Hello,

We sell toy and hobby drones online, and we need a folding camera quadcopter for beginners. We plan on 100,000 a year. Our returns are mostly aircraft damaged in the parcel, broken in the first crash, or worn out after a few weeks, so please design against all three.

Folded, with its blades on, it must fit a space of 190 × 110 × 80 mm and stay folded in the parcel. Ready to fly it may weigh 180 g at most. Our battery approvals cover 3.7 V packs. Mean draw in flight is to be 24 W, for 0.18 hours (just under 11 minutes) on one charge. The buyer changes the battery by hand, charges it from the 5 V, 1 A micro-USB leads that we stock, and can replace a blade at home with a small screwdriver.

The pilot tilts the picture in flight, from level to straight down. The drone must hold its place indoors with hands off, and notice walls ahead, behind and on both sides. It flies in dry weather only.

Children are rough with it. It has to survive a 10 N downward knock at any rotor, a 30 N thumb on the power button, and a 40 N push on the battery as it goes home.

It will sell for about US$ 90, which leaves US$ 32 for the finished aircraft with one battery. How and where it is made is up to you.

Regards,
Product manager, online toys

**Design reasoning**

**What the parcel and the first crash ask for**

At an estimated 160 g the aircraft weighs 1.57 N, so each rotor carries 0.39 N in hover. I take 0.8 N up per rotor as the flight load. The 10 N knock governs the arms. They must hold still in flight, yet give way sideways in a crash.

**Four rotors in 190 × 110 × 80 mm**

The rotors are 116 mm across, with 30 to 34 mm between neighbouring discs. That puts each motor 72 mm from its shoulder.

| Choice | Option | Result |
|---|---|---|
| Arms | One hinge, front and rear arms folding past each other | They cross; a second 9 mm arm level makes 79.7 mm of height, with no play |
| | One hinge, all trailing | Rear motors reach over 50 mm behind the tail, exposed |
| | **Shoulder and elbow, 36 + 36 mm** | One level, about 95 mm wide with blades |
| Blades | Fixed propeller | Laid fore and aft, 203 mm long |
| | **Two hinged blades** | 168 mm long |
| Motors | Brushed, geared | Cheaper, but brushes and gears wear |
| | **Brushless, direct** | Only bearings wear |
| Picture | Stabilised gimbal | Several motors and drivers; too dear |
| | **One servo, tilt only** | Does what is asked |
| Wall sensing | Four receivers | Four to buy and shield |
| | **Four emitters, one receiver under a dome** | One receiver hears all sides |

The elbow costs four more hinges. The cost aim settles the gimbal and the receivers, and makes me share parts: one root cover, one pivot disc and one detent plunger serve both hands.

**Hinges that hold in flight and yield in a crash**

Each hinge has a sprung plunger with a 30° nose. With the arm open it rests on one flank of its groove, so it keeps pressing the arm against its stop. The spring has 0.6 mm wire, a 3 mm mean diameter and 9 coils: 79,000 × 0.6⁴ / (8 × 3³ × 9) = 5.3 N/mm. Compressed by 3 mm it gives 16 N.

I estimate that a shoulder lets go at 260 mN·m and an elbow at 140. At the motor that is 3.6 N and 3.9 N sideways. Motor reaction peaks at 14 mN·m, a tenth of the weaker hinge.

The beam is a moulded box, 10 × 6 mm with 1.1 mm walls, in two cemented halves. Where its side walls begin, 10 N × 32.5 mm = 325 N·mm on a section modulus of 48 mm³ gives 7 MPa; ABS yields at about 40.

**Lift, energy and the moving axes**

24 W for 0.18 h is 4.3 Wh. A 1300 mAh cell holds 4.8 Wh. Its 25 C rating allows 32 A, against 25 A while the rotors speed up.

| Axis | Needs | Has |
|---|---|---|
| Rotor, hover | 0.39 N × 3.9 m/s = 1.5 W ideal; at half efficiency and 7,900 rpm, 3.7 mN·m | 6 mN·m steady, 14 peak |
| Rotor, full throttle, at 1.7 times the hover thrust | 3.7 × 1.7 = 6.3 mN·m | the same, so in bursts only |
| Camera tilt | 7 mN·m against its spring, plus friction | 15 mN·m, 30 peak |

Each motor shaft runs in two 1.5 × 4 × 2 mm ball bearings. The tilt servo turns the camera through a wire link and equal 5.3 mm cranks. A torsion spring takes up the play.

**Battery, button and head**

The battery slides in at the tail and latches with a moulded tongue, so there is no door to lose. Two keys on its lid stop it at the mouth if it is upside down. It pushes against two gussets braced on screw towers: 40 N / (2 × 0.9 × 8.8 mm) = 2.5 MPa. The charger sits in the pack, behind a micro-USB socket.

Under the power switch a 1.1 × 6 mm rib backs the board: 30 N / 6.6 mm² = 4.5 MPa. The wall sensor stands in a head above the deck, where it looks out level on all four sides.

**What 100,000 a year makes of the pieces**

This volume pays for moulds. Walls are about 1.1 mm, with draft along the pull.

| Pieces | Material | Process | What it asks of the shape |
|---|---|---|---|
| Shells, belly, arms, head, camera pod, battery case, button | ABS | Injection moulding | Halves that open along one pull; the belly's floor ends where the bridge over the battery begins, so no slide is needed |
| Headlights | ABS, silver paint | Injection moulding | Pegs for locating and gluing |
| Light bar, tail lens, head window, dome | PC | Injection moulding | Tinted resin; polished dome |
| Plungers, pivot discs | Acetal | Injection moulding | Sliding faces free of gates |
| Blades, two hands | PA6 | Injection moulding | 0.5 mm edges |
| Detent springs, tilt spring | Spring steel | Coiling, wire bending | Closed ends; straight legs |
| Tilt link | Stainless steel 304 | Wire bending | Two bends |
| Pads | Foam | Die cutting | Flat |
| Main, head, lamp and pack boards | FR4 | Etched and soldered | Screws, slots or seats |

Bought: 1503 motors of 4000 KV, 2 g servo, 720p camera, downward flow camera for holding its place, Wi-Fi video module, cell, thermistor, 25 A blade connector, switch and screws. Tapping screws go straight into the plastic, which saves inserts.

**Wires through two hinges**

Three wires per motor run along the beam, round the elbow, through a slack loop in the root and up the hollow shoulder journal to the main board. The head's lead has a loop, so that it plugs in with the upper shell held 50 mm above the body. The aerial hangs into the belly.

**Building and mending it**

1. Build each beam with its motor, then close root and cover round the elbow.
2. Push each arm's journal up into the lower shell; screw on its disc.
3. Fit cameras, servo and plug in the belly, and screw it on.
4. Add lenses, lamps, main board and button; solder the motor wires.
5. Lower the upper shell with its head, and drive four screws from below.
6. Screw on the blades and slide in the battery.

A blade comes off with one shoulder screw.

**Check against the brief**

| Target | Verdict |
|---|---|
| Folded 190 × 110 × 80 mm | Met: about 168 × 95 × 71 mm with blades, rotor guards off |
| Stays folded | To be tested: shoulders click shut, elbows hold by plunger friction only, and the blades swing freely until the carton holds them, which is still to be drawn |
| 180 g | To be weighed with rotor guards; the estimate without them is 160 g |
| 3.7 V, 24 W, 0.18 h | 3.7 V met by the single cell; mean draw and flying time to be tested with rotor guards on: 24 W for 0.18 h takes 90% of the cell's nominal 4.8 Wh |
| Battery by hand, micro-USB, blades at home | Met in layout; the latch's release force to be tested; the charger's current isn't set yet, and must keep within the leads' 1 A |
| Picture level to straight down | Met: 90° |
| Holds its place; notices walls | To be tested |
| 10 N at a rotor | Beam 7 MPa; on a guard's rim, 58 mm further out, 10 N × 90.5 mm / 48 mm³ = 19 MPa; guard, elbow, root and shoulder to be tested. Even without a guard the shoulder puts 10 N × 72 mm = 720 N·mm into a pocket roof 1.1 mm thick: its bending must be worked out first, and the roof thickened if it falls short |
| 30 N on the button | Support 4.5 MPa; the switch itself to be tested |
| 40 N on the battery | Stops 2.5 MPa; bending of the case's 1 mm front wall to be worked out, then tested |
| Parcel, crash and wear | To be tested |
| Safe among rough children | Missed: the blades are bare |
| US$ 32 | Not costed, so open: pieces, moulds and assembly must be priced before release; served by tilt only, one receiver, shared parts and tapping screws |

Trade-offs I accept:
- Estimated full thrust is only about 1.7 times the weight, and with 20 g of guards 1.7 × 160 / 180 = 1.5 times, so wind will push it about.
- Full throttle takes slightly more than the motors' steady torque, so it is for bursts only. The controller still needs a time limit for them, set from the motors' heating.
- The hinges' release force varies with friction.
- The folded blades reach 36 mm behind the tail, so the carton must shield them.
- Under the video module's front screw the belly's skin is down to 0.76 mm.
- Nothing is sealed against rain.

Open points, which the model below doesn't show yet:
- Rotor guards: missed. The bare blades could cut a child, so no release until each rotor has a removable guard below the wall sensor's view, the four drawn, weighed within the 20 g left below 180 g, and flown. They will cost some thrust and flying time. Still to be worked out:
  - a grip on the motor's pod that holds in a knock, yet lets the guard come off past the blades before the arms fold;
  - bars close enough to keep fingers out, and stiff enough at 5 g a guard;
  - a way round the body, which the rotors overhang;
  - a place in the carton, as a ring round a 116 mm rotor is wider than the 110 mm space.

design.py (build123d, millimetres) builds the pieces and their assembly, and ends with product, the parts list, where each made piece names the folder of its shop programs. Its other words: bodies: what moves as one, the first standing still; joins: how the copies of a body hold; joints: a tree, each at 0 in the pose drawn; after: joints that move first; holds_by: the pair that keeps a setting, or hand, or load; stops: copies that meet at the end of a range; loops: pins that close a linkage; followers: pushed along until they touch; springs: their two ends; cables: drawn only; order: each copy with the way it comes from, and how far; show: about six seconds of the product at work; comes_out: pulls right out; limbs: a latch, tab or flap that bends as part of its piece; yearly: how many are made in a year; spec: the ratings, loads, sizes and flows of such a product; drives: what moves each axis; tools: tool points with their payload; balances: it walks, flies, swims or balances. Part 1 of 3:

FILE: design.py
"""Folding brushless camera quadcopter. X points to the nose, Y to the left; the origin lies on the floor amid the rotors."""

import math
from functools import cache

from build123d import *


# ---- Mouldings and screws
WALL = 1.1
RIB = 0.9
DRAFT = 1
RIB_DRAFT = 0.5
PLAY = 0.1
STEP_W, STEP_H = 0.5, 0.6  # tongue and step between two halves
# Thread, head, head height, pilot at its floor, clearance hole, boss, counterbore
SHELL_SCREW = dict(d=1.7, head=3.2, high=1.4, pilot=1.3, clear=2, boss=3.6, bore=3.7)
SMALL_SCREW = dict(d=1.4, head=2.7, high=1.2, pilot=1.05, clear=1.6, boss=3, bore=3.1)
MOTOR_SCREW = dict(d=1.6, head=3.2, high=1.3, clear=1.8, bore=3.5)

# ---- Body
BELLY_Z = 6
KEEL_Z = 24  # seam between belly and lower shell
CHINE_Z = 30.5  # the lower shell tucks in below this line
RIM_Z = 34.5  # seam between the shells
TUCK = 3.4
# Left half of the plan from nose to tail: x, y, corner radius
PLAN = [(69.5, 0, 50), (67.5, 14.5, 9), (58, 22.6, 14), (42, 24.4, 80), (20, 25.6, 8), (13, 23.4, 6), (-32, 22.3, 300), (-55.5, 21.3, 7), (-61, 14, 12), (-62.5, 0, 60)]
# Sections of the upper shell: x, crown height, then y and z of the deck's edge, the ridge, the middle of the flank and its foot
DECK = [
    (-66, 42.6, 15.8, 41.4, 16.6, 41.0, 21.4, 36.2, 27, 29.0),
    (-53, 44.9, 16.3, 43.6, 17.1, 43.2, 21.6, 38.4, 27, 31.0),
    (-32, 47.1, 17.1, 45.6, 17.9, 45.2, 22.0, 40.4, 27, 33.0),
    (-10, 48.0, 17.8, 46.4, 18.6, 46.0, 22.4, 41.4, 27, 34.5),
    (8, 48.0, 17.9, 46.4, 18.7, 46.0, 22.6, 41.4, 27, 35.0),
    (17, 47.7, 17.4, 46.1, 18.5, 45.9, 22.7, 41.6, 27, 35.5),
    (26, 47.2, 15.6, 45.8, 18.2, 46.4, 23.0, 43.8, 27, 39.0),
    (35, 46.4, 13.6, 45.2, 17.4, 46.6, 22.4, 44.2, 27, 39.0),
    (44, 45.1, 11.8, 44.2, 16.0, 45.8, 21.6, 43.4, 27, 37.5),
    (55, 42.6, 10.6, 41.9, 13.6, 43.1, 20.2, 41.0, 27, 35.0),
    (65, 39.1, 10.4, 38.6, 12.2, 39.2, 19.4, 37.8, 27, 33.0),
    (72, 36.2, 10.4, 35.8, 11.8, 36.1, 19.2, 35.0, 27, 31.0),
]
TAIL_BEVEL = (5, 67, 38.5, 42)  # cone about x: its radius at a height, and its slope
NOSE_BEVEL = (-30, 99, 36.2, 39)
HEADLIGHT = [(42.5, 16.4, 2.6), (54, 13.7, 30), (67.5, 12, 0.8), (58, 20.6, 8), (50, 22.2, 30), (42.5, 22.8, 2.6)]
HEADLIGHT_PROUD, HEADLIGHT_SUNK = 0.35, 0.7
HEADLIGHT_PEGS, PEG_D = [(46.5, 18.8), (57, 16.4)], 1.4
SCOOP = [(13, 17.9, 2.5), (35, 17.3, 2), (35, 34, 4), (9, 34, 4)]  # behind each fender
SCOOP_LIP, SCOOP_RISE, SCOOP_FALL, SCOOP_DRAFT = (28, 18.5, 46.8), 0.28, 0.68, 15  # a point of its floor, and the floor's slopes along and across
GILL_AT, GILL_PITCH, GILL_L, GILL_W, GILL_ANGLE = (17.2, 21.4), 2.6, 3.4, 1.1, 55
BUTTON_X, BUTTON_D, BUTTON_TOP = -10, 9, 48.1
BUTTON_CUP = 1.8  # its stem stands this far over the switch's plunger
BUTTON_SEAT, BUTTON_PLAY, BUTTON_TRAVEL = 46.2, 0.3, 0.25  # the play keeps the shell from holding the switch down
TOWER_Z = 37  # the upper shell's bosses stand on towers
TOWERS = [(x, side * y) for x, y in ((45.3, 4.6), (-50, 5.5)) for side in (1, -1)]
LIP_H = 1.5
BAR_X, TAIL_LENS_W = 62.5, 12
LAMP_X = (60.5, -57)  # lamp boards
LAMP_W, LAMP_Z, LAMP_T, LAMP_RIB_Y, LAMP_NOTCH = 18, 27, 0.8, 7, 2
HATCH_X, FLOOR_HATCH, AERIAL_HOLE = 20.5, (9, 12), (13.4, -14.2)  # cable ways through the lower shell's floor

# ---- Belly
BELLY_HALF = (16.8, 16.2, 14.2)  # half widths at the seam, the bilge and the bottom
BILGE_Z = 8.6
BELLY_SIDE = [(-57, 30, 0.5), (-57, 19, 4), (-48, BELLY_Z, 1), (40, BELLY_Z, 4), (43, 9, 4), (60.5, 9, 6), (63, 30, 0.5)]
MOUTH_X, CHIN_X = -47, 43  # the floor's two ends
TAIL_SCREWS = [(-53.5, 12), (-53.5, -12)]
PILOT_D, PILOT_H = 5.5, 0.5  # they locate the belly, and sink those screws' heads clear of the battery
BAY_SCREWS, BELLY_BOSS_Z = [(17.3, 10.2), (17.3, -10.2)], 29.5
GUIDE_X = (-30, -12, 5)
VENT_W, VENT_PITCH = 1.3, 3.6
VENT_ROWS = [(-24, 16, (-3, -2, -1, 0, 1, 2, 3)), (-3, 16, (-3, -2, -1, 0, 1, 2, 3)), (28.5, 9, (2, 3)), (30.5, 6, (-2, -3))]  # x, length, places across
FLOW_X, FLOW_W, FLOW_LENS = 29, 6.5, 4
VIDEO_AT, VIDEO_SIZE = (32.4, -5.5, 11.5), (20, 17, 0.8)
VIDEO_SCREWS, VIDEO_PILOT_Z = [(24.6, -10.2), (40.2, -10.2)], 7.8
PLUG_X, PLUG_W, GUSSET_Y = 11, 10, 8.5
LATCH_WINDOW, LATCH_PLAY, RAIL_PLAY, RAIL_RAMP = (9, 11), 0.3, 0.2, 20
ROOF_RAILS, BRIDGE_RAIL = [(-47.5, 6, 0), (-24, 6, 10), (-24, 6, -10)], (-60, -46.5, 8.8)  # over the battery: from x, to x, y

# ---- Battery
PACK_AT = (-58.5, 0, 7.2)
PACK_L, PACK_W, PACK_H, PACK_SEAM, PACK_WALL = 68, 29, 14.5, 9, 1
PACK_PLAN = [(PACK_L, PACK_W / 2, 2), (1, PACK_W / 2, 2), (0, 0, 90)]
LATCH_TIP, LATCH_W, LATCH_SLOT, BARB_X, BARB_H = 18.5, 9, 1.1, 15, 1.1
LATCH_ROOT, LATCH_T, LATCH_PRESS = 3, (1.5, 0.9), 6.5  # where the slot ends, the tongue's thickness at root and tip, the degrees that free the barb
GRIP_X, GRIP_PITCH, GRIPS, GRIP_DEEP = 8.5, 1.5, 4, 0.2
SIDE_NOTCH_X, SIDE_NOTCH_L, SIDE_NOTCH_DEEP = (17, 58.5), 6, 0.2
KEY_Y, KEY_H = 4.5, 1  # ribs on the lid, which pass between the rails only
PANEL_X, PANEL_L, PANEL_W, PANEL_DEEP = 39, 26, 17, 0.3
CELL_X, CELL_L, CELL_W, CELL_T, CELL_PAD = 2.6, 52, 26, 9.5, 2
PACK_BOARD_X, PACK_BOARD_Z, PACK_BOARD = 56, 5, (10.7, 25.6, 1)
CELL_TAB, SOCKET_PIN_X = (58.4, 9.5), 59
THERMISTOR, THERMISTOR_Y, THERMISTOR_Z, THERMISTOR_PAD, THERMISTOR_PITCH = (3, 2, 2), -6, 10.4, (60, -6), 1.4
SOCKET_W, SOCKET_H, USB_H = 9, 3, 2.9  # blade socket, and the USB micro-B socket under it
BLADE_CONTACT_Y = 2.2

# ---- Arms
FRONT_PIVOT, FRONT_OPEN, FRONT_FOLD = (33.3, 14), 55, 85
REAR_PIVOT, REAR_OPEN, REAR_FOLD = (-37, 12.5), 122, -82
ROOT_L, BEAM_L, ELBOW_FOLD = 36, 36, 144
SHOULDER_R, ELBOW_R = 8.5, 7.5
ROOT_Z0, ROOT_SEAM, ROOT_Z1, ROOT_PLATE, ROOT_BEVEL = 24.2, 25.3, 33.2, 1.3, 0.7
POCKET_PLAY, STOP_X = 0.3, 11
JOURNAL_D, JOURNAL_Z, THRUST_H, WIRE_BORE = 9, 36.8, 0.2, 3
DISC_D, DISC_T, DISC_SKIRT, DISC_SCREW_X, DISC_KEY_Y, WIRES_Y = 14, 1.4, 0.8, 2.9, -1.7, 1.5
COLLAR_Z = JOURNAL_Z - DISC_SKIRT - 2 * PLAY
POST_D, POST_SEAT, BUSH_D, EYE_FLOOR, TENON, LEAD_IN = 4.2, 0.9, 6.6, 2, (3, 1), 0.3
ROOT_SCREW_X = 12.5
LEG_X, LEG, LEG_DRAFT = 26, (9.6, 7.6, 3.4), 3
BEAM_W, BEAM_Z0, BEAM_SEAM, BEAM_Z1, EYE_OPEN = 10, 25.5, 28.3, 31.5, 3.5
BEAM_LIP = (8, 24, 1.2, 1)  # from x, to x, height, thickness
RAMP_X, RAMP_Z = 21, 37.5
POD_R, POD_Z0, POD_Z1, POD_ROUND = 10.1, 24.6, 39.5, 3.6

# ---- Detents, one in each hinge
DETENT_SPRING = dict(wire=0.6, outer=3.6, active_coils=9, free_length=12, fitted_length=9)
PLUNGER_W, PLUNGER_L, PLUNGER_OUT, PLUNGER_IN, SPIGOT_D = 3.8, 8, 0.7, 1.2, 2.1
NOSE_RAMP, NOSE_R, NOSE_LIFT, NOSE_OFFSET = 30, 1, 0.7, 0.5  # the nose stops this far short of its groove's middle, on one flank
PEG, PEG_AT, CHANNEL_H, BRACE_H, WELL_R = (2.2, 1.4, 2.4), 3, 3.2, 2, 4.9
GUIDE_W = PLUNGER_W + 2 * PLAY
# Where the two flanks of a seated nose would meet: from the shoulder's axis, and as a height at the elbow
RIDGE_R, RIDGE_Z = (face + NOSE_LIFT + NOSE_R * (1 / math.cos(math.radians(NOSE_RAMP)) - 1) for face in (SHOULDER_R + POCKET_PLAY, BEAM_Z0))

# ---- Motors, size 1503; heights from the mounting face
SEAT_Z = 37.5
BELL_D, BELL_Z0, BELL_CAP, MOTOR_H = 18, 2.8, 8.2, 10
BELL_WINDOW_R, BELL_HUB_R, SPOKES = 7.4, 3, (4.2, 2.6)
STATOR_D, STATOR_Z, STATOR_H, TEETH, POLES = 15, 3.7, 3, 9, 12
MOTOR_BASE_T, MOTOR_PCD, TUBE_D, TUBE_H = 2.2, 9, 5, 7.2
LEAD_R, SLEEVE = 6, (4.2, 2.4)  # where the leads leave, and their sleeve
SHAFT_D, BEARING_D, BEARING_H, BEARING_Z = 1.5, 4, 2, (1.2, 5.2)  # bearing 681X

# ---- Blades
PIVOT_R, EYE_D, EYE_H, SHOULDER_D = 5, 5.6, 1.9, 2.2
BLADE_EDGE, BLADE_SWING = 0.5, 115
# Sections: distance from the pivot, width ahead and behind, middle height, pitch angle, thickness, camber
BLADE = [
    (1.6, 2.1, 2.1, 0.95, 0, 1.4, 0.0),
    (5, 4.0, 3.7, 1.5, 8, 1.4, 0.1),
    (10, 6.0, 6.0, 2.5, 15, 1.3, 0.4),
    (17, 6.7, 7.8, 3.0, 18, 1.2, 0.6),
    (25, 6.3, 8.6, 3.2, 16, 1.1, 0.7),
    (33, 5.6, 8.2, 3.3, 13, 1.1, 0.6),
    (40, 4.8, 7.1, 3.4, 11, 1.0, 0.5),
    (46, 4.0, 5.4, 3.5, 9, 1.0, 0.3),
    (50.5, 3.1, 3.3, 3.5, 8, 0.9, 0.2),
    (53, 2.3, 0.9, 3.5, 8, 0.9, 0.1),
]
# Each arm: side, pivot, open angle, shoulder travel, angle of the rotor, swing of its two blades off radial
ARMS = {
    "front left": (1, FRONT_PIVOT, FRONT_OPEN, FRONT_FOLD, 89, (67, -49)),
    "rear right": (-1, REAR_PIVOT, REAR_OPEN, REAR_FOLD, 132, (-55, -106)),
    "front right": (-1, FRONT_PIVOT, FRONT_OPEN, FRONT_FOLD, 34, (-26, -35)),
    "rear left": (1, REAR_PIVOT, REAR_OPEN, REAR_FOLD, 72, (-111, -107)),
}

# ---- Obstacle head; levels: z, length, width, corner radius
HEAD_X, HEAD_Z, HEAD_SEAM, HEAD_TOP = 17.5, 48.5, 59.5, 69
HEAD_BASE = [(HEAD_Z, 23.6, 21.6, 5), (51.5, 24, 22, 5), (55, 29.4, 26.8, 4), (HEAD_SEAM, 30, 27.6, 4)]
HEAD_CAP = [(HEAD_SEAM, 30, 27.6, 4), (67.6, 28, 20.8, 1.8), (HEAD_TOP, 22.6, 19, 1.5)]
WINDOW_W, WINDOW_H, DOME_D, DOME_H = 8.6, 3.6, 5.4, 2.4
HEAD_BOARD, HEAD_BOARD_Z = (24, 21, 1), HEAD_SEAM
HEAD_SCREW, HEAD_HATCH, HOOD = (7.2, 6.6), (5, 8), (10.6, 8.4, 6.1)
RECEIVER_Y, PIPE_D, DOME_SUNK, DOME_CONE = -1, 3.4, 0.5, 50  # the receiver lies off centre, so that its lens is under the light pipe

# ---- Camera
CAMERA_AT = (54, 0, 15)
CAMERA_R, CAMERA_FRONT, CAMERA_HALF, CAMERA_TILT = 6.8, 11.5, 13.2, 90
TRUNNION_D, LENS_D, NOTCH_ANGLE = 5.5, 7, 200
SERVO_AT, SERVO_SIZE, SERVO_OFFSET, SERVO_TOP, SERVO_EAR_Y = (35.5, 0, 19.8), (16, 14.5, 8.2), 4, 9.5, 6
CRANK_R, CRANK_ANGLE, LINK_D, LINK_LEG = 5.3, -65, 1, 3.2
# The torsion spring takes up the linkage's play: 2 mN m with the camera level, 7 when it looks down
COIL_WIRE, COIL_R, COIL_TURNS, COIL_PITCH, COIL_PRELOAD, COIL_END = 0.4, 3.8, 3.25, 0.44, 35, -15
COIL_LEGS, COIL_RESTS, COIL_PEG_D = (4, 7.5), (2.6, 5.5), 1.2  # on the pod and on the cheek: each leg's length, and where it bears

# ---- Main board
BOARD_X0, BOARD_X1, BOARD_W, BOARD_Z, BOARD_T = -29.5, 26, 35, 38, 1
BOARD_SCREWS = [(x, side * 14.5) for x in (22.5, -26) for side in (1, -1)]
SWITCH_W, SWITCH_BODY, SWITCH_H, SWITCH_PLUNGER_D = 5.2, 1, 3.5, 2
BAROMETER_AT, FOAM, PAD_R = (-18.6, 0), (6, 6, 3), 1
WIRE_D, WIRE_PITCH, LEAD_D, SIGNAL_D, FLAT_D = 0.8, 0.9, 1.6, 0.6, 0.3
BIGHT_X, BIGHT_R = 20.8, 2.6  # the motor wires' slack in each root
MOTOR_PAD_X, MOTOR_PAD_Y, MOTOR_PAD_PITCH = (13.6, -17.2), 16, 4
PLUS_PAD, MINUS_PAD, AERIAL_PAD, AERIAL_L = (12.6, 0), (17, 0), (3.5, -15.8), 31
LEAD_BEND, LEAD_LOOP = 5.2, (4, 6, 28.4)  # the supply leads' slack lies under the board
# Mouths of the keyed 1 mm sockets: x, y
VIDEO_SOCKET, NOSE_SOCKET, SERVO_SOCKET = ((BOARD_X1 - 0.8, y) for y in (-6.4, 0.5, 6.9))
TAIL_SOCKET, HEAD_SOCKET = (BOARD_X0 + 0.8, 0), (6.9, -2.6)  # the head's faces right, clear of the supply leads' joints
SOCKET_Z = BOARD_Z + BOARD_T + 1.5
LAMP_PAD = (1.5, 1.6)

BOTTOM = (Align.CENTER, Align.CENTER, Align.MIN)
TOP = (Align.CENTER, Align.CENTER, Align.MAX)


# ---------------------------------------------------------------- Moulded forms

def lean(height, angle=DRAFT):
    return abs(height) * math.tan(math.radians(angle))


def polar(radius, angle):
    return Vector(radius, 0).rotate(Axis.Z, angle)


def both_sides(half):
    """The corners of a left half, followed by their mirror images."""
    return [*half, *((x, -y, r) for x, y, r in reversed(half) if y)]


def oblong(length, width, radius):
    return both_sides([(length / 2, width / 2, radius), (-length / 2, width / 2, radius)])


def outline(corners, inset=0, z=0):
    """A closed wire round the corners (x, y, radius), which run anticlockwise, moved inward by inset."""
    points, arcs = [Vector(x, y, z) for x, y, _ in corners], []
    for k, (point, corner) in enumerate(zip(points, corners)):
        come, go = (point - points[k - 1]).normalized(), (points[(k + 1) % len(points)] - point).normalized()
        half = math.atan2(come.cross(go).Z, come.dot(go)) / 2
        inward, way = Vector(0, 0, 1).cross(come + go).normalized(), math.copysign(1, half)
        tip, radius = point + inward * (inset / math.cos(half)), max(corner[2] - way * inset, 0.2)
        reach = radius * math.tan(abs(half))
        arcs.append((tip - come * reach, tip + inward * (way * radius * (1 / math.cos(half) - 1)), tip + go * reach))
    return Wire([edge for arc, after in zip(arcs, arcs[1:] + arcs[:1]) for edge in (Edge.make_three_point_arc(*arc), Edge.make_line(arc[2], after[0]))])


def walled(corners, *levels):
    """A solid through that outline at each (z, inset)."""
    return Solid.make_loft([outline(corners, inset, z) for z, inset in levels], ruled=True)


def drafted(corners, root, tip, inset=0, draft=DRAFT):
    """A prism that narrows from z = root to z = tip."""
    return walled(corners, (root, inset), (tip, inset + lean(tip - root, draft)))


def within(levels, wall, closed):
    """The (z, inset) levels one wall further in. They run from an open end; the last is a floor or roof if closed."""
    points = [Vector(inset, z) for z, inset in levels]
    points += [points[-1] + Vector(100, 0)] * closed
    turn = math.copysign(90, levels[0][0] - levels[-1][0])
    normals = [(b - a).normalized().rotate(Axis.Z, turn) for a, b in zip(points, points[1:])]
    moved = [points[0] + Vector(wall / normals[0].X, 0)]
    moved += [p + (a + b) * (wall / (1 + a.dot(b))) for p, a, b in zip(points[1:], normals, normals[1:])]
    moved += [points[-1] + Vector(wall / normals[-1].X, 0)] * (not closed)
    return [(p.Y, p.X) for p in moved]


def post(d, root, tip, draft=RIB_DRAFT):
    """A round post or core, d across at z = tip and wider at z = root."""
    return Solid.make_cone(d / 2 + lean(tip - root, draft), d / 2, abs(tip - root), Plane((0, 0, root), x_dir=(1, 0, 0), z_dir=(0, 0, tip - root)))


def lead_in(d, mouth, way, size=LEAD_IN):
    """The chamfer at the mouth of a bore that runs up (1) or down (-1) from there."""
    return post(d - 2 * PLAY, mouth, mouth + way * (size + PLAY), 45)


def pin(d, z0, z1):
    return Solid.make_cylinder(d / 2, z1 - z0, Plane.XY.offset(z0))


def rib(length, width, root, tip, draft=RIB_DRAFT):
    """A rib or a blade of steel, length by width at z = tip and larger at z = root."""
    more = 2 * lean(tip - root, draft)
    return Solid.make_loft([Wire.make_rect(length + grow, width + grow, Plane.XY.offset(z)) for z, grow in ((root, more), (tip, 0))], ruled=True)


def block(x0, x1, y0, y1, z0, z1):
    return Solid.make_box(x1 - x0, y1 - y0, z1 - z0, Plane((x0, y0, z0)))


def side_prism(corners, inset, half):
    """A side view (x, z, radius) run through from y = -half to half."""
    return Solid.extrude(Plane.XZ.offset(-half) * Face(outline(corners, inset)), (0, -2 * half, 0))


def counterbore(screw, root, floor, wall=0):
    """The room for a screw's head and driver; with a wall, the tower round it."""
    return post(screw["bore"] + 2 * wall, root, floor + math.copysign(wall, floor - root))


def between(rows, x):
    """The row at x, on curves that pass through the given rows and never overshoot them."""
    rates = [[(v - u) / (b[0] - a[0]) for u, v in zip(a, b)] for a, b in zip(rows, rows[1:])]
    slopes = [rates[0], *([2 * p * q / (p + q) if p * q > 0 else 0 for p, q in zip(a, b)] for a, b in zip(rates, rates[1:])), rates[-1]]
    k = min(max(sum(row[0] <= x for row in rows) - 1, 0), len(rows) - 2)
    h = rows[k + 1][0] - rows[k][0]
    t = (x - rows[k][0]) / h
    return [(1 + 2 * t) * (1 - t) ** 2 * a + t * (1 - t) ** 2 * h * p + t * t * (3 - 2 * t) * b + t * t * (t - 1) * h * q for a, b, p, q in zip(rows[k], rows[k + 1], slopes[k], slopes[k + 1])]


def spaced(first, last, count):
    return [first + (last - first) * k / (count - 1) for k in range(count)]


# ---------------------------------------------------------------- Upper shell

def deck_section(x, wall):
    """Crowned deck, a bevel that grows into the fender's inner slope, and the flank."""
    _, crown, *rest = between(DECK, x)
    ys, zs = rest[::2], rest[1::2]
    fall = (between(DECK, x + 1)[1] - between(DECK, x - 1)[1]) / 2
    flank = [(zs[1] - zs[2]) / (ys[2] - ys[1]), (zs[2] - zs[3]) / (ys[3] - ys[2])]
    slopes = (0.35, 0.6 * flank[0] + 0.2, sum(flank) / 2, 1.2 * flank[1])
    top = (x, 0, crown - wall * math.hypot(1, fall))
    left, right = ([(x, side * y, z - wall * math.hypot(1, fall, slope)) for y, z, slope in zip(ys, zs, slopes)] for side in (1, -1))
    feet = [(x, ys[3], KEEL_Z - 5), (x, -ys[3], KEEL_Z - 5)]
    return Wire([
        Edge.make_three_point_arc(right[0], top, left[0]), Edge.make_line(*left[:2]), Edge.make_bezier(left[1], bulge(*left[1:]), left[3]),
        Edge.make_line(left[3], feet[0]), Edge.make_line(*feet), Edge.make_line(feet[1], right[3]),
        Edge.make_bezier(right[3], bulge(*right[1:]), right[1]), Edge.make_line(right[1], right[0]),
    ])


def bulge(first, middle, last):
    """The control point of a parabola through three points."""
    return Vector(middle) * 2 - (Vector(first) + Vector(last)) / 2


def bevel(cone, wall):
    x, radius, z, slope = cone
    low, high, run = RIM_Z - 8, HEAD_Z + 2, 1 / math.tan(math.radians(slope))
    radius -= wall * math.hypot(1, run)
    return Solid.make_cone(radius + (z - low) * run, radius - (high - z) * run, high - low, Plane((x, 0, low), x_dir=(0, 1, 0)))


@cache
def canopy(wall=0):
    """The upper shell's outer form, or that form so much further in, which then reaches below the rim."""
    deck = Solid.make_loft([deck_section(x, wall) for x in spaced(DECK[0][0] + 1, DECK[-1][0] - 1, 31)])
    sides = drafted(both_sides(PLAN), RIM_Z - 2 * bool(wall), HEAD_Z + 1, wall - lean(2 * bool(wall)))
    return (deck & sides & bevel(TAIL_BEVEL, wall) & bevel(NOSE_BEVEL, wall)).solid()


def plinth(wall=0):
    """The flat seat of the obstacle head."""
    return Pos(HEAD_X, 0) * walled(pillow(*HEAD_BASE[0][1:]), (HEAD_Z - 6, wall - 0.9), (HEAD_Z - wall, wall - 0.4))


def headlight_outline(inset=0):
    return drafted(HEADLIGHT, HEAD_Z, RIM_Z + 0.8, inset - 0.05, RIB_DRAFT)


def scoop(wall=0):
    """The hollow that ends the fender and holds the gills."""
    floor = Plane(SCOOP_LIP, z_dir=(-SCOOP_RISE, SCOOP_FALL, 1)).offset(-wall)
    return drafted(SCOOP, HEAD_Z, RIM_Z, -1.05 * wall, SCOOP_DRAFT) & floor * block(-40, 40, -40, 40, 0, 40)


def left_and_right(solid):
    return [solid, solid.mirror(Plane.XZ)]


@cache
def make_upper_shell():
    screw = SHELL_SCREW
    with BuildPart() as fittings:
        with Locations(TOWERS):
            add(post(screw["boss"], HEAD_Z, TOWER_Z))
        with Locations((BUTTON_X, 0)):
            add(post(BUTTON_D + 2.6, HEAD_Z, BUTTON_SEAT))
        with Locations([(x, 0) for x in LAMP_X]):  # these ribs keep the lamp boards down
            add(rib(3, RIB, HEAD_Z, RIM_Z + PLAY))
    with BuildPart() as room:
        add(canopy(WALL))
        add(plinth(WALL))
        add([fittings.part, *left_and_right(scoop(WALL))], mode=Mode.SUBTRACT)
        add(left_and_right(headlight_outline(-RIB) - canopy(HEADLIGHT_SUNK + 1)), mode=Mode.SUBTRACT)
    with BuildPart() as shell:
        add(canopy())
        add(plinth())
        add(room.part, mode=Mode.SUBTRACT)
        add(left_and_right(scoop()), mode=Mode.SUBTRACT)
        add(left_and_right(headlight_outline() - canopy(HEADLIGHT_SUNK)), mode=Mode.SUBTRACT)
        with BuildSketch(Plane.XY.offset(BOARD_Z)):
            for side in (1, -1):  # gills behind the fenders
                with Locations([(GILL_AT[0] + k * GILL_PITCH, side * (GILL_AT[1] + k * 0.3)) for k in range(3)]):
                    SlotOverall(GILL_L, GILL_W, rotation=side * GILL_ANGLE)
                with Locations([(x, side * y) for x, y in HEADLIGHT_PEGS]):
                    Circle((PEG_D + PLAY) / 2)
        extrude(amount=HEAD_Z - BOARD_Z, taper=-RIB_DRAFT, mode=Mode.SUBTRACT)
        with Locations((BUTTON_X, 0)):
            add([post(BUTTON_D + 4 * PLAY, HEAD_Z, BUTTON_SEAT), lead_in(BUTTON_D + 4 * PLAY, BUTTON_SEAT, 1)], mode=Mode.SUBTRACT)
        with Locations((HEAD_X, 0)):  # the head's spigot and screws
            add(drafted(oblong(*HEAD_HATCH, 1), HEAD_Z, HEAD_Z - WALL, -WALL - PLAY), mode=Mode.SUBTRACT)
            with Locations(head_screws(-1)):
                add(post(SMALL_SCREW["clear"], HEAD_Z, HEAD_Z - WALL), mode=Mode.SUBTRACT)
        for x, y in TOWERS:
            with Locations((x, y)):
                add(post(screw["pilot"], TOWER_Z, between(DECK, x)[1] - WALL - 0.3), mode=Mode.SUBTRACT)
    return shell.part


@cache
def make_left_headlight():
    with BuildPart() as insert:
        add(canopy(-HEADLIGHT_PROUD) & headlight_outline(PLAY))
        add(canopy(HEADLIGHT_SUNK), mode=Mode.SUBTRACT)
        for x, y in HEADLIGHT_PEGS:
            face = insert.part.find_intersection_points(Axis((x, y, 0), (0, 0, 1)))[0][0].Z
            with Locations((x, y)):
                add(post(PEG_D - PLAY / 2, face + 0.55, face - 2))
    return insert.part


def mirrored(piece):
    with BuildPart() as other:
        add(piece)
        mirror(about=Plane.XZ, mode=Mode.REPLACE)
    return other.part


def make_right_headlight():
    return mirrored(make_left_headlight())


FLANGE_Z = BUTTON_SEAT - BUTTON_PLAY


def make_power_button():
    """It stands on the switch while the upper shell is lowered over it; the origin is the top of its flange."""
    top, stem = BUTTON_TOP - FLANGE_Z, FLANGE_Z - BOARD_Z - BOARD_T - SWITCH_H
    with BuildPart() as button:
        with BuildSketch(Plane.XZ):
            with BuildLine():
                Polyline((0, top - 0.2), (BUTTON_D / 2 - 1.3, top - 0.2), (BUTTON_D / 2 - 1, top), (BUTTON_D / 2 - 0.3, top), (BUTTON_D / 2 - 0.05, top - 0.25), (BUTTON_D / 2, 0),
                         (BUTTON_D / 2 + 0.95, 0), (BUTTON_D / 2 + 1, -1), (BUTTON_D / 2 - 1, -1), (BUTTON_D / 2 - 1.1, top - 1.2), (0, top - 1.2), close=True)
            make_face()
        revolve()
        add(post(SWITCH_PLUNGER_D + PLAY + 2 * RIB, top - 1, -stem - BUTTON_CUP))  # hollow stem
        add([post(SWITCH_PLUNGER_D + PLAY, -stem - BUTTON_CUP, -stem), post(1.2, -stem, top - 1.2), lead_in(SWITCH_PLUNGER_D + PLAY, -stem - BUTTON_CUP, 1)], mode=Mode.SUBTRACT)
    return button.part


# ---------------------------------------------------------------- Lower shell from below

@cache
def hull(wall=0):
    return walled(both_sides(PLAN), *within([(RIM_Z, 0), (CHINE_Z, 0.2), (KEEL_Z, TUCK)], wall, closed=True))


def shoulders():
    """Each shoulder's place, the arm's angle when open, and its travel."""
    return [(Vector(x, side * y), side * angle, side * fold) for side, (x, y), angle, fold, *_ in ARMS.values()]


ROOT_TAPER = math.degrees(math.asin((SHOULDER_R - ELBOW_R) / ROOT_L))
POCKET_Z = ROOT_Z1 + THRUST_H


def detent_groove(hand, way, wall):
    """In the pocket's wall, behind a root. The plunger's nose lies on one flank, and so presses the root on the stop that lies that way."""
    floor, top = RIDGE_R + lean(NOSE_OFFSET, NOSE_RAMP), ROOT_SEAM + GUIDE_W
    points = [(floor - lean(u, NOSE_RAMP), u) for u in (-3.5, 0, 2.5)] + [(floor - 5, 2.5)]
    corners = [(-depth, (hand + way) * NOSE_OFFSET + way * u, 0.5) for depth, u in points]
    return drafted(corners[::-1] if way > 0 else corners, KEEL_Z - 1, top + 0.5 + wall, -wall - lean(top - KEEL_Z + 1, RIB_DRAFT), RIB_DRAFT)


def pockets(wall=0):
    """The room that each root sweeps, with the grooves for open and folded; with a wall, the arch round it."""
    rooms, radius = [], SHOULDER_R + POCKET_PLAY
    for at, angle, fold in shoulders():
        middle, half = angle + fold / 2, abs(fold) / 2 - ROOT_TAPER
        apex = at - polar(radius / math.sin(math.radians(half)), middle)
        corners = [(apex.X, apex.Y, radius), *((*tuple(apex + polar(55, middle + way * half))[:2], 1) for way in (-1, 1))]
        rooms.append(drafted(corners, KEEL_Z - 1, min(POCKET_Z + 1.1 * wall, RIM_Z), -wall - lean(ROOT_SEAM - KEEL_Z + 1)))
        hand = math.copysign(1, fold)
        rooms += [Pos(at) * Rot(0, 0, turn) * detent_groove(hand, way, wall) for turn, way in ((angle, hand), (angle + fold, -hand))]
    return rooms


def lens_notches(inset=0):
    """Where the light bar and the tail lens stand in the wall."""
    return [Pos(BAR_X + 10, 0) * rib(20 - 2 * inset, 50, RIM_Z + 1, CHINE_Z + inset, DRAFT), Pos(-63, 0) * rib(10, TAIL_LENS_W - 2 * inset, RIM_Z + 1, CHINE_Z + inset, DRAFT)]


def tower_bores(wall=0):
    return [Pos(x, y) * counterbore(SHELL_SCREW, KEEL_Z - 1, TOWER_Z - WALL, wall) for x, y in TOWERS]


def cheek_y(z):
    """The belly's half width at that height."""
    return BELLY_HALF[0] - (BELLY_HALF[0] - BELLY_HALF[1]) * (KEEL_Z - z) / (KEEL_Z - BILGE_Z)


PACK_TOP = PACK_AT[2] + PACK_H
PLUG_Z = PACK_AT[2] + PACK_SEAM - SOCKET_H / 2


def rail(rear, front, y):
    """It keeps the battery down, and begins with a ramp."""
    return Pos((rear + front) / 2, y) * rib(front - rear, RIB, KEEL_Z, PACK_TOP + RAIL_PLAY) - Pos(rear, y, KEEL_Z) * Rot(0, RAIL_RAMP, 0) * block(-5, 20, -2, 2, -10, 0)


@cache
def make_lower_shell():
    floor = KEEL_Z + WALL
    with BuildPart() as fittings:
        add(pockets(WALL))
        add(tower_bores(WALL))
        with Locations(TAIL_SCREWS + BAY_SCREWS):
            add(post(SHELL_SCREW["boss"], KEEL_Z, BELLY_BOSS_Z))
        with Locations(TAIL_SCREWS):
            add(post(PILOT_D + WALL, KEEL_Z, floor + PILOT_H, 20))
        with Locations([(x, side * LAMP_RIB_Y) for x in (LAMP_X[0] + 3, LAMP_X[1] - 3) for side in (1, -1)]):
            add(rib(11, RIB, KEEL_Z, RIM_Z - 1))
        with Locations((BUTTON_X, 0)):  # bulkhead under the power switch
            add(rib(RIB, 60, KEEL_Z, RIM_Z - 1))
        with Locations([(x, 0) for x in LAMP_X]):  # slots of the lamp boards
            add(rib(LAMP_T + 2 * PLAY, LAMP_W, RIM_Z, LAMP_Z + LAMP_NOTCH), mode=Mode.SUBTRACT)
        add(lens_flanges(PLAY), mode=Mode.SUBTRACT)
    with BuildPart() as shell:
        add(hull())
        add(hull(WALL) - fittings.part, mode=Mode.SUBTRACT)
        lip = drafted(both_sides(PLAN), RIM_Z, RIM_Z + LIP_H, WALL + 1.5 * PLAY) - walled(both_sides(PLAN), (RIM_Z, WALL + 1.1), (RIM_Z + LIP_H, WALL + 1.1))
        add([lip & block(x0, x1, -30, 30, RIM_Z, TOWER_Z) for x0, x1 in ((22, 42), (-34, -16))])  # lips on the arches locate the upper shell
        add(tower_bores(WALL)[k] & block(-70, 70, -30, 30, floor, TOWER_Z) for k in range(len(TOWERS)))
        with Locations([at for at, _, _ in shoulders()]):
            add(post(DISC_D, RIM_Z, COLLAR_Z))
        with Locations(BOARD_SCREWS):
            add(post(SMALL_SCREW["boss"], RIM_Z, BOARD_Z))
        with Locations((BUTTON_X, 0)):  # backs the board where the finger presses
            add(rib(WALL, 6, floor, BOARD_Z - PLAY))
        add(pockets() + tower_bores() + lens_notches(), mode=Mode.SUBTRACT)
        for at, angle, fold in shoulders():
            for turn, way in ((angle, -math.copysign(1, fold)), (angle + fold, math.copysign(1, fold))):
                with Locations(Pos(at) * Rot(0, 0, turn - way * ROOT_TAPER) * Pos(STOP_X, way * (SHOULDER_R + 0.6))):  # stop rib
                    add(post(1.2, POCKET_Z + 0.3, ROOT_SEAM, DRAFT))
            with Locations(at):
                add(post(JOURNAL_D + 2 * PLAY, POCKET_Z - 1, COLLAR_Z), mode=Mode.SUBTRACT)
                add(lead_in(JOURNAL_D + 2 * PLAY, POCKET_Z, 1, 0.4), mode=Mode.SUBTRACT)
        with Locations([(CAMERA_AT[0], side * (cheek_y(CAMERA_AT[2] + 3) - WALL / 2)) for side in (1, -1)]):  # tongues close the trunnions' slots
            add(rib(TRUNNION_D, WALL, KEEL_Z, CAMERA_AT[2] + TRUNNION_D / 3) - Pos(0, 0, CAMERA_AT[2]) * Rot(90, 0, 0) * pin(TRUNNION_D + 2 * PLAY, -2, 2))
        with Locations((PLUG_X + WALL / 2, 0)):  # keeps the battery plug down
            add(rib(WALL, PLUG_W - 2, KEEL_Z, PLUG_Z + 2.5 + PLAY))
        add([rail(*sizes) for sizes in ROOF_RAILS])
        with Locations(AERIAL_HOLE):
            add([post(1.6, floor, KEEL_Z), lead_in(1.6, floor, -1, 0.5)], mode=Mode.SUBTRACT)
        with Locations((HATCH_X, 0)):
            add(drafted(oblong(*FLOOR_HATCH, 2), KEEL_Z, floor), mode=Mode.SUBTRACT)
        with Locations(TOWERS):
            add(post(SHELL_SCREW["clear"], TOWER_Z, TOWER_Z - 2), mode=Mode.SUBTRACT)
        with Locations(TAIL_SCREWS + BAY_SCREWS):
            add(post(SHELL_SCREW["pilot"], BELLY_BOSS_Z, KEEL_Z), mode=Mode.SUBTRACT)
        with Locations(TAIL_SCREWS):
            add(post(PILOT_D + 2 * PLAY, KEEL_Z, KEEL_Z + PILOT_H, 20), mode=Mode.SUBTRACT)
        with Locations(BOARD_SCREWS):
            add(post(SMALL_SCREW["pilot"], BOARD_Z, RIM_Z - 0.3), mode=Mode.SUBTRACT)
    return shell.part


def rim_band(outer, inner, z0, z1):
    """A strip along the plan, between two insets."""
    return walled(both_sides(PLAN), (z0, outer + lean(z1 - z0)), (z1, outer)) - walled(both_sides(PLAN), (z0, inner), (z1, inner + lean(z1 - z0)))


def lens_flanges(grow=0):
    """The ends that keep each lens behind the wall."""
    band = rim_band(WALL + 0.25 - 4 * grow, WALL + 1.4 + grow, CHINE_Z + PLAY - grow, RIM_Z)
    ends = [block(BAR_X - 2 - grow, BAR_X + 1.2 + grow, 0, 30, KEEL_Z, TOWER_Z), block(-70, -50, TAIL_LENS_W / 2 - 1.2, TAIL_LENS_W / 2 + 2.5, KEEL_Z, TOWER_Z)]
    return [band & end for half in ends for end in (half, half.mirror(Plane.XZ))]


def make_light_bar():
    with BuildPart() as bar:
        add(rim_band(-0.2, WALL + 0.4, CHINE_Z + PLAY, RIM_Z) & lens_notches(PLAY)[0])
        add(lens_flanges()[:2])
    return bar.part


def make_tail_lens():
    with BuildPart() as lens:
        add(rim_band(0, WALL + 0.4, CHINE_Z + PLAY, RIM_Z) & lens_notches(PLAY)[1])
        add(lens_flanges()[2:])
    return lens.part


# ---------------------------------------------------------------- Belly

def belly_tube(wall=0):
    levels = [(KEEL_Z, 0), (BILGE_Z, BELLY_HALF[0] - BELLY_HALF[1]), (BELLY_Z, BELLY_HALF[0] - BELLY_HALF[2])]
    return walled(oblong(160, 2 * BELLY_HALF[0], 5), *within(levels, wall, closed=True))


def ahead_of_mouth():
    """All that lies ahead of the sloping plane where the floor ends and the bridge over the battery begins."""
    return Pos(MOUTH_X, 0, BELLY_Z) * Rot(0, -3, 0) * block(0, 120, -30, 30, -20, 40)


def belly_room(wall):
    return belly_tube(wall) & side_prism(BELLY_SIDE, wall, 30) & ahead_of_mouth()


def camera_opening():
    """Between the cheeks, with the slots of the trunnions."""
    x, _, z = CAMERA_AT
    wide = TRUNNION_D / 2 + PLAY
    slot = Solid.extrude(Face(Wire([Edge.make_three_point_arc((x - wide, -20, z), (x, -20, z - wide), (x + wide, -20, z)),
                                    *Wire.make_polygon([(x + wide, -20, z), (x + wide + lean(10), -20, z + 10), (x - wide - lean(10), -20, z + 10), (x - wide, -20, z)], close=False).edges()])), (0, 40, 0))
    return [belly_tube(WALL) & block(CHIN_X, 72, -30, 30, 0, 30), slot]


def bay_bores(wall=0):
    return [Pos(x, y) * counterbore(SHELL_SCREW, BELLY_Z - 1, KEEL_Z - WALL, wall) for x, y in BAY_SCREWS]


SERVO_X = SERVO_AT[0] - SERVO_OFFSET
SERVO_Z0 = SERVO_AT[2] - SERVO_SIZE[2] / 2
COIL_START = COIL_END - 360 * COIL_TURNS
# Where the torsion spring's legs bear, as x and z from the tilt axis
COIL_PEG = polar(COIL_R + (COIL_WIRE + COIL_PEG_D) / 2, COIL_START) + polar(COIL_RESTS[0], COIL_START - 90)
COIL_EDGE = polar(COIL_R + COIL_WIRE / 2, COIL_END) + polar(COIL_RESTS[1], COIL_END + 90)


@cache
def make_belly():
    floor, guide = BELLY_Z + WALL, PACK_W / 2 + 0.25
    with BuildPart() as fittings:
        add(bay_bores(WALL))
        with Locations([(x, side * (guide + 1)) for x in GUIDE_X for side in (1, -1)]):  # battery guides
            add(rib(RIB, 1.8, BELLY_Z, PACK_TOP))
        with Locations((PLUG_X + WALL / 2, 0)):  # bulkhead with the battery plug's slot
            add(rib(RIB, 40, BELLY_Z, PLUG_Z + 4))
            add(rib(4, PLUG_W + 2 * PLAY, KEEL_Z, PLUG_Z - 2.5), mode=Mode.SUBTRACT)
        stop, tower = PACK_AT[0] + PACK_L + PLAY, BAY_SCREWS[0][0]
        with Locations([((stop + tower) / 2, side * GUSSET_Y) for side in (1, -1)]):  # gussets stop the battery, and brace the bulkhead on the towers
            add(rib(tower - stop, RIB, BELLY_Z, PLUG_Z + 3))
        with Locations((FLOW_X, 0)):  # pocket of the flow camera
            add(rib(FLOW_W + 2.1, FLOW_W + 2.1, BELLY_Z, floor + 2))
            add(rib(FLOW_W + 2 * PLAY, FLOW_W + 2 * PLAY, KEEL_Z, BELLY_Z), mode=Mode.SUBTRACT)
        with Locations(VIDEO_SCREWS):
            add(post(SMALL_SCREW["boss"], BELLY_Z, VIDEO_AT[2]))
        with Locations((SERVO_X, SERVO_EAR_Y)):  # the servo is glued on a rib and between two posts, its ears in their slots
            add(rib(SERVO_SIZE[0] + 1, RIB, BELLY_Z, SERVO_Z0))
            with Locations([(way * (SERVO_SIZE[0] / 2 + PLAY + WALL / 2), 0) for way in (1, -1)]):
                add(rib(WALL, 4.6, BELLY_Z, SERVO_AT[2] + 2))
                add(rib(2, 1.2, KEEL_Z, SERVO_AT[2] - 2.2), mode=Mode.SUBTRACT)
    with BuildPart() as belly:
        add(belly_tube() & side_prism(BELLY_SIDE, 0, 30))
        add(belly_room(WALL) - fittings.part, mode=Mode.SUBTRACT)
        with BuildPart(mode=Mode.SUBTRACT):  # the battery's mouth, under a bridge
            add(rib(140, 2 * guide, 0, KEEL_Z - WALL))
            add(block(-70, 0, -30, 30, 0, BILGE_Z))
            add(left_and_right(rail(*BRIDGE_RAIL)), mode=Mode.SUBTRACT)
            add(ahead_of_mouth(), mode=Mode.SUBTRACT)
        with Locations(TAIL_SCREWS):
            add(post(PILOT_D, KEEL_Z, KEEL_Z + PILOT_H, 20))
            add(counterbore(SHELL_SCREW, KEEL_Z - WALL, KEEL_Z - WALL + PILOT_H), mode=Mode.SUBTRACT)
        add(camera_opening() + bay_bores(), mode=Mode.SUBTRACT)
        spring_rib = Pos(CAMERA_AT[0] + COIL_EDGE.X + RIB / 2, -CAMERA_HALF - 1.5) * rib(RIB, 2.2, BELLY_Z, CAMERA_AT[2] + COIL_EDGE.Y)
        add(spring_rib & side_prism(BELLY_SIDE, 0, 30))
        with BuildSketch(Plane.XY.offset(BELLY_Z)):
            for x, length, places in VENT_ROWS:
                with Locations([(x, k * VENT_PITCH) for k in places]):
                    SlotOverall(length, VENT_W)
            with Locations((FLOW_X, 0)):
                Circle(FLOW_LENS / 2 + 2 * PLAY)
            with Locations((PACK_AT[0] + BARB_X - LATCH_PLAY, 0)):  # the battery's barb catches here, and a fingertip presses it out
                RectangleRounded(*LATCH_WINDOW, 1, align=(Align.MIN, Align.CENTER))
        extrude(amount=WALL, taper=DRAFT, mode=Mode.SUBTRACT)
        with BuildSketch(Plane.XY.offset(KEEL_Z - WALL)):
            with Locations(TAIL_SCREWS + BAY_SCREWS):
                Circle(SHELL_SCREW["clear"] / 2)
            with Locations(TOWERS[2:]):  # notches let the driver through to the upper shell's screws
                SlotCenterPoint((2, 0), (0, 0), SHELL_SCREW["bore"] + 2 * PLAY)
        extrude(amount=WALL + PILOT_H, taper=RIB_DRAFT, mode=Mode.SUBTRACT)
        with Locations(VIDEO_SCREWS):
            add(post(SMALL_SCREW["pilot"], VIDEO_AT[2], VIDEO_PILOT_Z), mode=Mode.SUBTRACT)
    return belly.part


# ---------------------------------------------------------------- Arms: x runs outward from the hinge

def root_outline(inset, z):
    a, b = polar(SHOULDER_R - inset, 90 - ROOT_TAPER), Vector(ROOT_L, 0) + polar(ELBOW_R - inset, 90 - ROOT_TAPER)
    return Wire([
        Edge.make_three_point_arc((a.X, a.Y, z), (inset - SHOULDER_R, 0, z), (a.X, -a.Y, z)), Edge.make_line((a.X, -a.Y, z), (b.X, -b.Y, z)),
        Edge.make_three_point_arc((b.X, -b.Y, z), (ROOT_L + ELBOW_R - inset, 0, z), (b.X, b.Y, z)), Edge.make_line((b.X, b.Y, z), (a.X, a.Y, z)),
    ])


def root_form(*levels):
    return Solid.make_loft([root_outline(inset, z) for z, inset in levels], ruled=True)


def root_room(wall):
    top = ROOT_Z1 - ROOT_PLATE * wall / WALL
    return root_form((ROOT_SEAM, wall), (top, wall + lean(top - ROOT_SEAM)))


def fork():
    """The gap in the root's wall, whose two ends stop the beam: straight and folded."""
    fold = math.radians(180 - ELBOW_FOLD)
    x = ROOT_L - ((SHOULDER_R + ELBOW_R) / 2 * math.cos(fold) + BEAM_W / 2) / math.sin(fold)
    return drafted([(x, -15, 0.5), (50, -15, 0.5), (50, BEAM_W / 2, 0.5), (x, BEAM_W / 2, 0.5)], ROOT_SEAM - 1, ROOT_Z1 - ROOT_PLATE, -lean(BEAM_SEAM - ROOT_SEAM + 1))


def wire_slot():
    return drafted(oblong(WIRE_BORE, JOURNAL_D - 2.6, 1.4), BEAM_Z1, JOURNAL_Z, -0.05, RIB_DRAFT)


def plunger_window():
    return Pos(-SHOULDER_R, 0) * rib(4, GUIDE_W, ROOT_SEAM - 1, ROOT_SEAM + GUIDE_W)


TENON_AT = (ROOT_L, BEAM_W / 2 + PLAY + TENON[1] / 2)
POST_Z = ROOT_SEAM - POST_SEAT
PLUNGER_X = PLUNGER_L - RIDGE_R  # the tail of the shoulder's plunger


@cache
def make_arm_root_a():
    """Front left and rear right: the beam folds clockwise."""
    under, shoulder = ROOT_Z1 - ROOT_PLATE, ROOT_Z1 - ROOT_BEVEL
    with BuildPart() as root:
        add(root_form((ROOT_SEAM, 0), (shoulder, lean(shoulder - ROOT_SEAM)), (ROOT_Z1, ROOT_BEVEL + 0.1)))
        stop = Pos(ROOT_L + 3, BEAM_W / 2 + 1) * rib(6 + TENON[0] + 2 * PLAY, 4, ROOT_Z1, ROOT_Z0)  # the straight beam's stop is solid
        add([root_room(WALL) - stop, fork(), plunger_window()], mode=Mode.SUBTRACT)
        with Locations([(-SHOULDER_R / 2 - 0.5, side * (PLUNGER_W - WALL) / 2) for side in (1, -1)]):  # these ribs keep the plunger down
            add(rib(SHOULDER_R - 3, WALL, under, ROOT_SEAM + GUIDE_W))
        with Locations((ROOT_L, 0)):  # elbow post on its thrust face
            add([post(BEAM_W - 0.8, under, BEAM_Z1, 30), post(POST_D, BEAM_Z1, BEAM_Z1 - LEAD_IN, 45), post(POST_D - PLAY, BEAM_Z1, POST_Z)])
        chamfer(root.edges().group_by(Axis.Z)[0], LEAD_IN)
        with Locations(TENON_AT):  # ties the stop to the cover
            add(rib(*TENON, ROOT_SEAM, ROOT_Z0 - POST_SEAT / 2))
        chamfer(root.edges().group_by(Axis.Z)[0], LEAD_IN)
        add(post(DISC_D, ROOT_Z1, POCKET_Z, 30))  # thrust face and journal
        add(post(JOURNAL_D - PLAY / 2, POCKET_Z, JOURNAL_Z))
        chamfer(root.edges().group_by(Axis.Z)[-1], LEAD_IN)
        with Locations((ROOT_SCREW_X, 0)):
            add(post(SHELL_SCREW["boss"], under, ROOT_SEAM))
        with Locations((ROOT_SCREW_X, 0), (ROOT_L, 0)):
            add(post(SHELL_SCREW["pilot"], ROOT_Z0, under - 1), mode=Mode.SUBTRACT)
        add(wire_slot(), mode=Mode.SUBTRACT)
        with Locations((DISC_SCREW_X, 0), (-DISC_SCREW_X, 0)):
            add(post(SMALL_SCREW["pilot"], JOURNAL_Z, under), mode=Mode.SUBTRACT)
    return root.part


def make_arm_root_b():
    return mirrored(make_arm_root_a())


def well(wall=0):
    """The elbow's spring and plunger stand in it, beside the leg."""
    side = GUIDE_W - PLAY + 2 * wall
    return Pos(ROOT_L - WELL_R, 0) * rib(side, side, ROOT_SEAM, RIDGE_Z - PLUNGER_L - DETENT_SPRING["fitted_length"] - wall)


def leg(wall=0):
    taper = lean(ROOT_SEAM, LEG_DRAFT)
    if not wall:
        return Pos(LEG_X, 0) * walled(oblong(*LEG), (ROOT_SEAM, 0), (0.7, taper), (0, taper + 0.6))
    beside_well = Pos(ROOT_L - WELL_R, 0) * rib(GUIDE_W + 2 * wall, 20, 0, ROOT_SEAM)
    return Pos(LEG_X, 0) * walled(oblong(*LEG), (ROOT_SEAM, wall), (wall, wall + taper)) - beside_well

@cache
def make_root_cover():
    """With the leg, and the seats of both detents."""
    spring_seat, channel_top = PLUNGER_X + DETENT_SPRING["fitted_length"], ROOT_SEAM + CHANNEL_H
    with BuildPart() as cover:
        add(root_form((ROOT_Z0, 0.5), (ROOT_Z0 + 0.5, 0.02), (ROOT_SEAM, 0)))
        add([leg(), well(RIB)])
        with Locations((ROOT_L, 0)):  # a pad takes the post's end
            add(post(2 * (ELBOW_R - WALL), ROOT_Z0, ROOT_Z0 - POST_SEAT, 30))
        add([leg(WALL), well()], mode=Mode.SUBTRACT)
        lip = root_form((ROOT_SEAM, WALL + PLAY), (ROOT_SEAM + 1.2, WALL + 2 * PLAY)) - root_form((ROOT_SEAM, WALL + 1), (ROOT_SEAM + 1.2, WALL + 1))
        add(lip & block(-10, ROOT_SCREW_X, -10, 10, ROOT_Z0, ROOT_Z1))
        with Locations((WALL, 0)):  # channel of the shoulder's spring and plunger
            add(rib(2 * spring_seat + 0.2, GUIDE_W + 2 * RIB, ROOT_SEAM, channel_top))
        with Locations([(ROOT_SCREW_X, side * (GUIDE_W + WALL) / 2) for side in (1, -1)]):  # its walls run on past the screw, under the wires
            add(rib(2 * (ROOT_SCREW_X - spring_seat - PLAY), WALL, ROOT_SEAM, ROOT_SEAM + BRACE_H))
        with Locations((spring_seat - SHOULDER_R - WALL, 0)):
            add(rib(2 * (SHOULDER_R + WALL), GUIDE_W, channel_top, ROOT_SEAM), mode=Mode.SUBTRACT)
        with Locations((PLUNGER_X - PEG_AT, 0)):  # keeps that plunger in until the arm is in its pocket
            add(rib(*PEG[:2], ROOT_SEAM, ROOT_SEAM + PEG[2]))
        with Locations((ROOT_L, 0)):
            add(post(POST_D, ROOT_SEAM, POST_Z, 2), mode=Mode.SUBTRACT)
        with Locations((ROOT_L, 0), (ROOT_SCREW_X, 0)):
            add(post(SHELL_SCREW["clear"], ROOT_Z0 - POST_SEAT, ROOT_SEAM), mode=Mode.SUBTRACT)
        with Locations([(TENON_AT[0], side * TENON_AT[1]) for side in (1, -1)]):  # a mortise for either hand
            add(rib(TENON[0] + 2 * PLAY, TENON[1] + 2 * PLAY, ROOT_Z0 - POST_SEAT, ROOT_SEAM), mode=Mode.SUBTRACT)
    return cover.part


def disc_recess():
    return post(JOURNAL_D + PLAY / 2, -DISC_SKIRT, 0, 5)


def make_pivot_disc():
    """Keeps the journal in. Its skirt centres it, a key in the wire slot clocks it, and the wires go in from the side."""
    with BuildPart() as disc:
        with BuildSketch(Plane.XY.offset(-DISC_SKIRT)):
            Circle(DISC_D / 2)
            SlotCenterPoint((0, DISC_D / 2), (0, WIRES_Y - PLAY), WIRE_BORE - 0.6, mode=Mode.SUBTRACT)
        extrude(amount=DISC_SKIRT + DISC_T, taper=DRAFT)
        add(disc_recess(), mode=Mode.SUBTRACT)
        with Locations((0, DISC_KEY_Y)):
            add(post(WIRE_BORE - 2 * PLAY, 0, -2 * DISC_SKIRT))
        chamfer(disc.edges().group_by(Axis.Z)[0], LEAD_IN)
        with Locations((DISC_SCREW_X, 0), (-DISC_SCREW_X, 0)):
            add(post(SMALL_SCREW["clear"], DISC_T, 0), mode=Mode.SUBTRACT)
    return disc.part


def make_detent_plunger():
    """Its ridge lies off centre, and it is turned over for the other hand. The origin is the spring's seat."""
    half, window = PLUNGER_W / 2, PEG[0] + PLUNGER_OUT + PLUNGER_IN + 0.4
    with BuildPart() as plunger:
        with BuildSketch(Plane.YZ) as side:
            Polygon((-half, 0), (half, 0), (half, PLUNGER_L - lean(half - NOSE_OFFSET, NOSE_RAMP)), (NOSE_OFFSET, PLUNGER_L), (-half, PLUNGER_L - lean(half + NOSE_OFFSET, NOSE_RAMP)), align=None)
            fillet(side.vertices().sort_by(Axis.Y)[-1], NOSE_R)
            with Locations((0, PEG_AT - PEG[0] / 2 - PLUNGER_OUT)):
                RectangleRounded(PEG[1] + 3 * PLAY, window, PLAY, align=(Align.CENTER, Align.MIN), mode=Mode.SUBTRACT)
        extrude(amount=half, both=True)
        Cylinder(SPIGOT_D / 2, DETENT_SPRING["fitted_length"] - PLUNGER_IN, align=TOP)  # guides the spring, and stops before it goes solid
        chamfer(plunger.edges().group_by(Axis.Z)[0], LEAD_IN)
    return plunger.part


def make_detent_spring():
    with BuildPart() as spring:
        with BuildSketch():
            Circle(DETENT_SPRING["outer"] / 2)
            Circle(DETENT_SPRING["outer"] / 2 - DETENT_SPRING["wire"], mode=Mode.SUBTRACT)
        extrude(amount=DETENT_SPRING["fitted_length"])
    return spring.part


BEAM_PLAN = [(BEAM_L, BEAM_W / 2, 1), (-BEAM_W / 2, BEAM_W / 2, BEAM_W / 2 - 0.1)]


def round_form(levels):
    """A body of revolution through (z, radius)."""
    return Solid.revolve(Face(Wire.make_polygon([(0, 0, levels[0][0]), *((r, 0, z) for z, r in levels), (0, 0, levels[-1][0])])), 360, Axis.Z)


def beam_form(wall=0):
    """The beam sweeps up into the pod."""
    pod_x = BEAM_L - POD_R + 1.5
    side = [(-10, KEEL_Z - 5, 1), (BEAM_L + 5, KEEL_Z - 5, 1), (BEAM_L + 5, RAMP_Z, 1), (pod_x, RAMP_Z, 2), (RAMP_X, BEAM_Z1, 4), (-10, BEAM_Z1, 1)]
    bar = drafted(both_sides(BEAM_PLAN), BEAM_SEAM, POD_Z1, wall, 2) & side_prism(side, wall, 10)
    top = SEAT_Z - wall if wall else POD_Z1
    return bar + Pos(BEAM_L, 0) * round_form([(BEAM_SEAM, POD_R - wall), (top, POD_R - wall - lean(top - BEAM_SEAM))])


def bowl_form(wall=0):
    """The beam's underside and the pod's bowl."""
    bar = walled(both_sides(BEAM_PLAN), *within([(BEAM_SEAM, 0), (BEAM_Z0 + 0.5, 0.1), (BEAM_Z0, 0.5)] if not wall else [(BEAM_SEAM, 0), (BEAM_Z0, 0.1)], wall, closed=True))
    with BuildPart() as bowl:
        add(round_form([(POD_Z0 + wall, POD_R - wall - lean(BEAM_SEAM - POD_Z0 - wall, 3)), (BEAM_SEAM, POD_R - wall)]))
        fillet(bowl.edges().group_by(Axis.Z)[0], POD_ROUND - wall)
    return bar + Pos(BEAM_L, 0) * bowl.part


def eye_gap(z0, z1):
    """The eye has no side wall, so that the wires can pass round its bush."""
    return block(-10, EYE_OPEN, -10, 10, z0, z1)


def motor_screws():
    return [polar(MOTOR_PCD / 2, angle) for angle in (0, 120, 240)]


@cache
def make_beam():
    with BuildPart() as beam:
        add(beam_form())
        add([beam_form(WALL), eye_gap(BEAM_SEAM, BEAM_Z1 - WALL)], mode=Mode.SUBTRACT)
        add(post(BUSH_D, BEAM_Z1 - WALL, BEAM_SEAM))  # bush
        add([post(POST_D + 2 * PLAY, BEAM_Z1, BEAM_SEAM), lead_in(POST_D + 2 * PLAY, BEAM_Z1, -1)], mode=Mode.SUBTRACT)
        with Locations((BEAM_L, 0)):
            add(post(2 * (POD_R - WALL) - 0.6, POD_Z1, SEAT_Z), mode=Mode.SUBTRACT)
        with BuildSketch(Plane((BEAM_L, 0, SEAT_Z - WALL))):  # motor seat
            Circle(2)
            with Locations(motor_screws()):
                Circle(MOTOR_SCREW["clear"] / 2)
            with Locations((-LEAD_R, 0)):
                SlotOverall(SLEEVE[0] + PLAY, SLEEVE[1] + PLAY, rotation=90)
        extrude(amount=WALL, taper=RIB_DRAFT, mode=Mode.SUBTRACT)
    return beam.part


def motor_bores(wall=0):
    return [Pos(BEAM_L + p.X, p.Y) * counterbore(MOTOR_SCREW, POD_Z0 - 1, SEAT_Z - WALL - RIB, wall) for p in motor_screws()]


def eye_notch(wall=0):
    """The elbow's plunger lies on one of its flanks, and so presses the straight beam on its stop."""
    top, reach = RIDGE_Z + lean(NOSE_OFFSET, NOSE_RAMP), BEAM_W / 2
    corners = [(0, top, 0.5), *((side * reach, top - lean(reach, NOSE_RAMP), 0.2) for side in (-1, 1))]
    return Pos(-reach, 0) * Rot(0, 0, 90) * side_prism(corners, -wall, reach - POST_D / 4)


@cache
def make_beam_cover():
    """Cemented to the beam along both walls and at the bush, so that the two bend as one box. Its three towers take the motor's screws."""
    eye_top, (lip_from, lip_to, lip_h, lip_t) = BEAM_Z0 + EYE_FLOOR, BEAM_LIP
    with BuildPart() as cover:
        add(bowl_form())
        eye_floor = side_prism([(-10, KEEL_Z, 1), (lip_from, KEEL_Z, 1), (lip_from, BEAM_Z0 + WALL / 2, 0.2), (EYE_OPEN + 1, eye_top, 2), (-10, eye_top, 1)], 0, 10)
        add([bowl_form(WALL) - eye_floor, eye_gap(eye_top, BEAM_SEAM)], mode=Mode.SUBTRACT)
        add(post(BUSH_D, eye_top, BEAM_SEAM))
        add([post(POST_D + 2 * PLAY, BEAM_Z0, BEAM_SEAM), lead_in(POST_D + 2 * PLAY, BEAM_SEAM, -1), eye_notch()], mode=Mode.SUBTRACT)
        add([tower & block(0, 50, -20, 20, POD_Z0 + 0.8, SEAT_Z) for tower in motor_bores(RIB)])
        for side in (1, -1):  # lips locate the beam, and give the cement its lap
            with Locations(((lip_from + lip_to) / 2, side * (BEAM_W / 2 - WALL - PLAY - lip_t / 2))):
                add(rib(lip_to - lip_from, lip_t, BEAM_Z0 + 0.8, BEAM_SEAM + lip_h))
                with Locations((0, side * RIB / 2)):
                    add(rib(lip_to - lip_from - PLAY, RIB, BEAM_Z0 + 0.8, BEAM_SEAM))
        add(motor_bores(), mode=Mode.SUBTRACT)
        with Locations([p + Vector(BEAM_L, 0) for p in motor_screws()]):
            add(post(MOTOR_SCREW["clear"], SEAT_Z, SEAT_Z - 3), mode=Mode.SUBTRACT)
    return cover.part
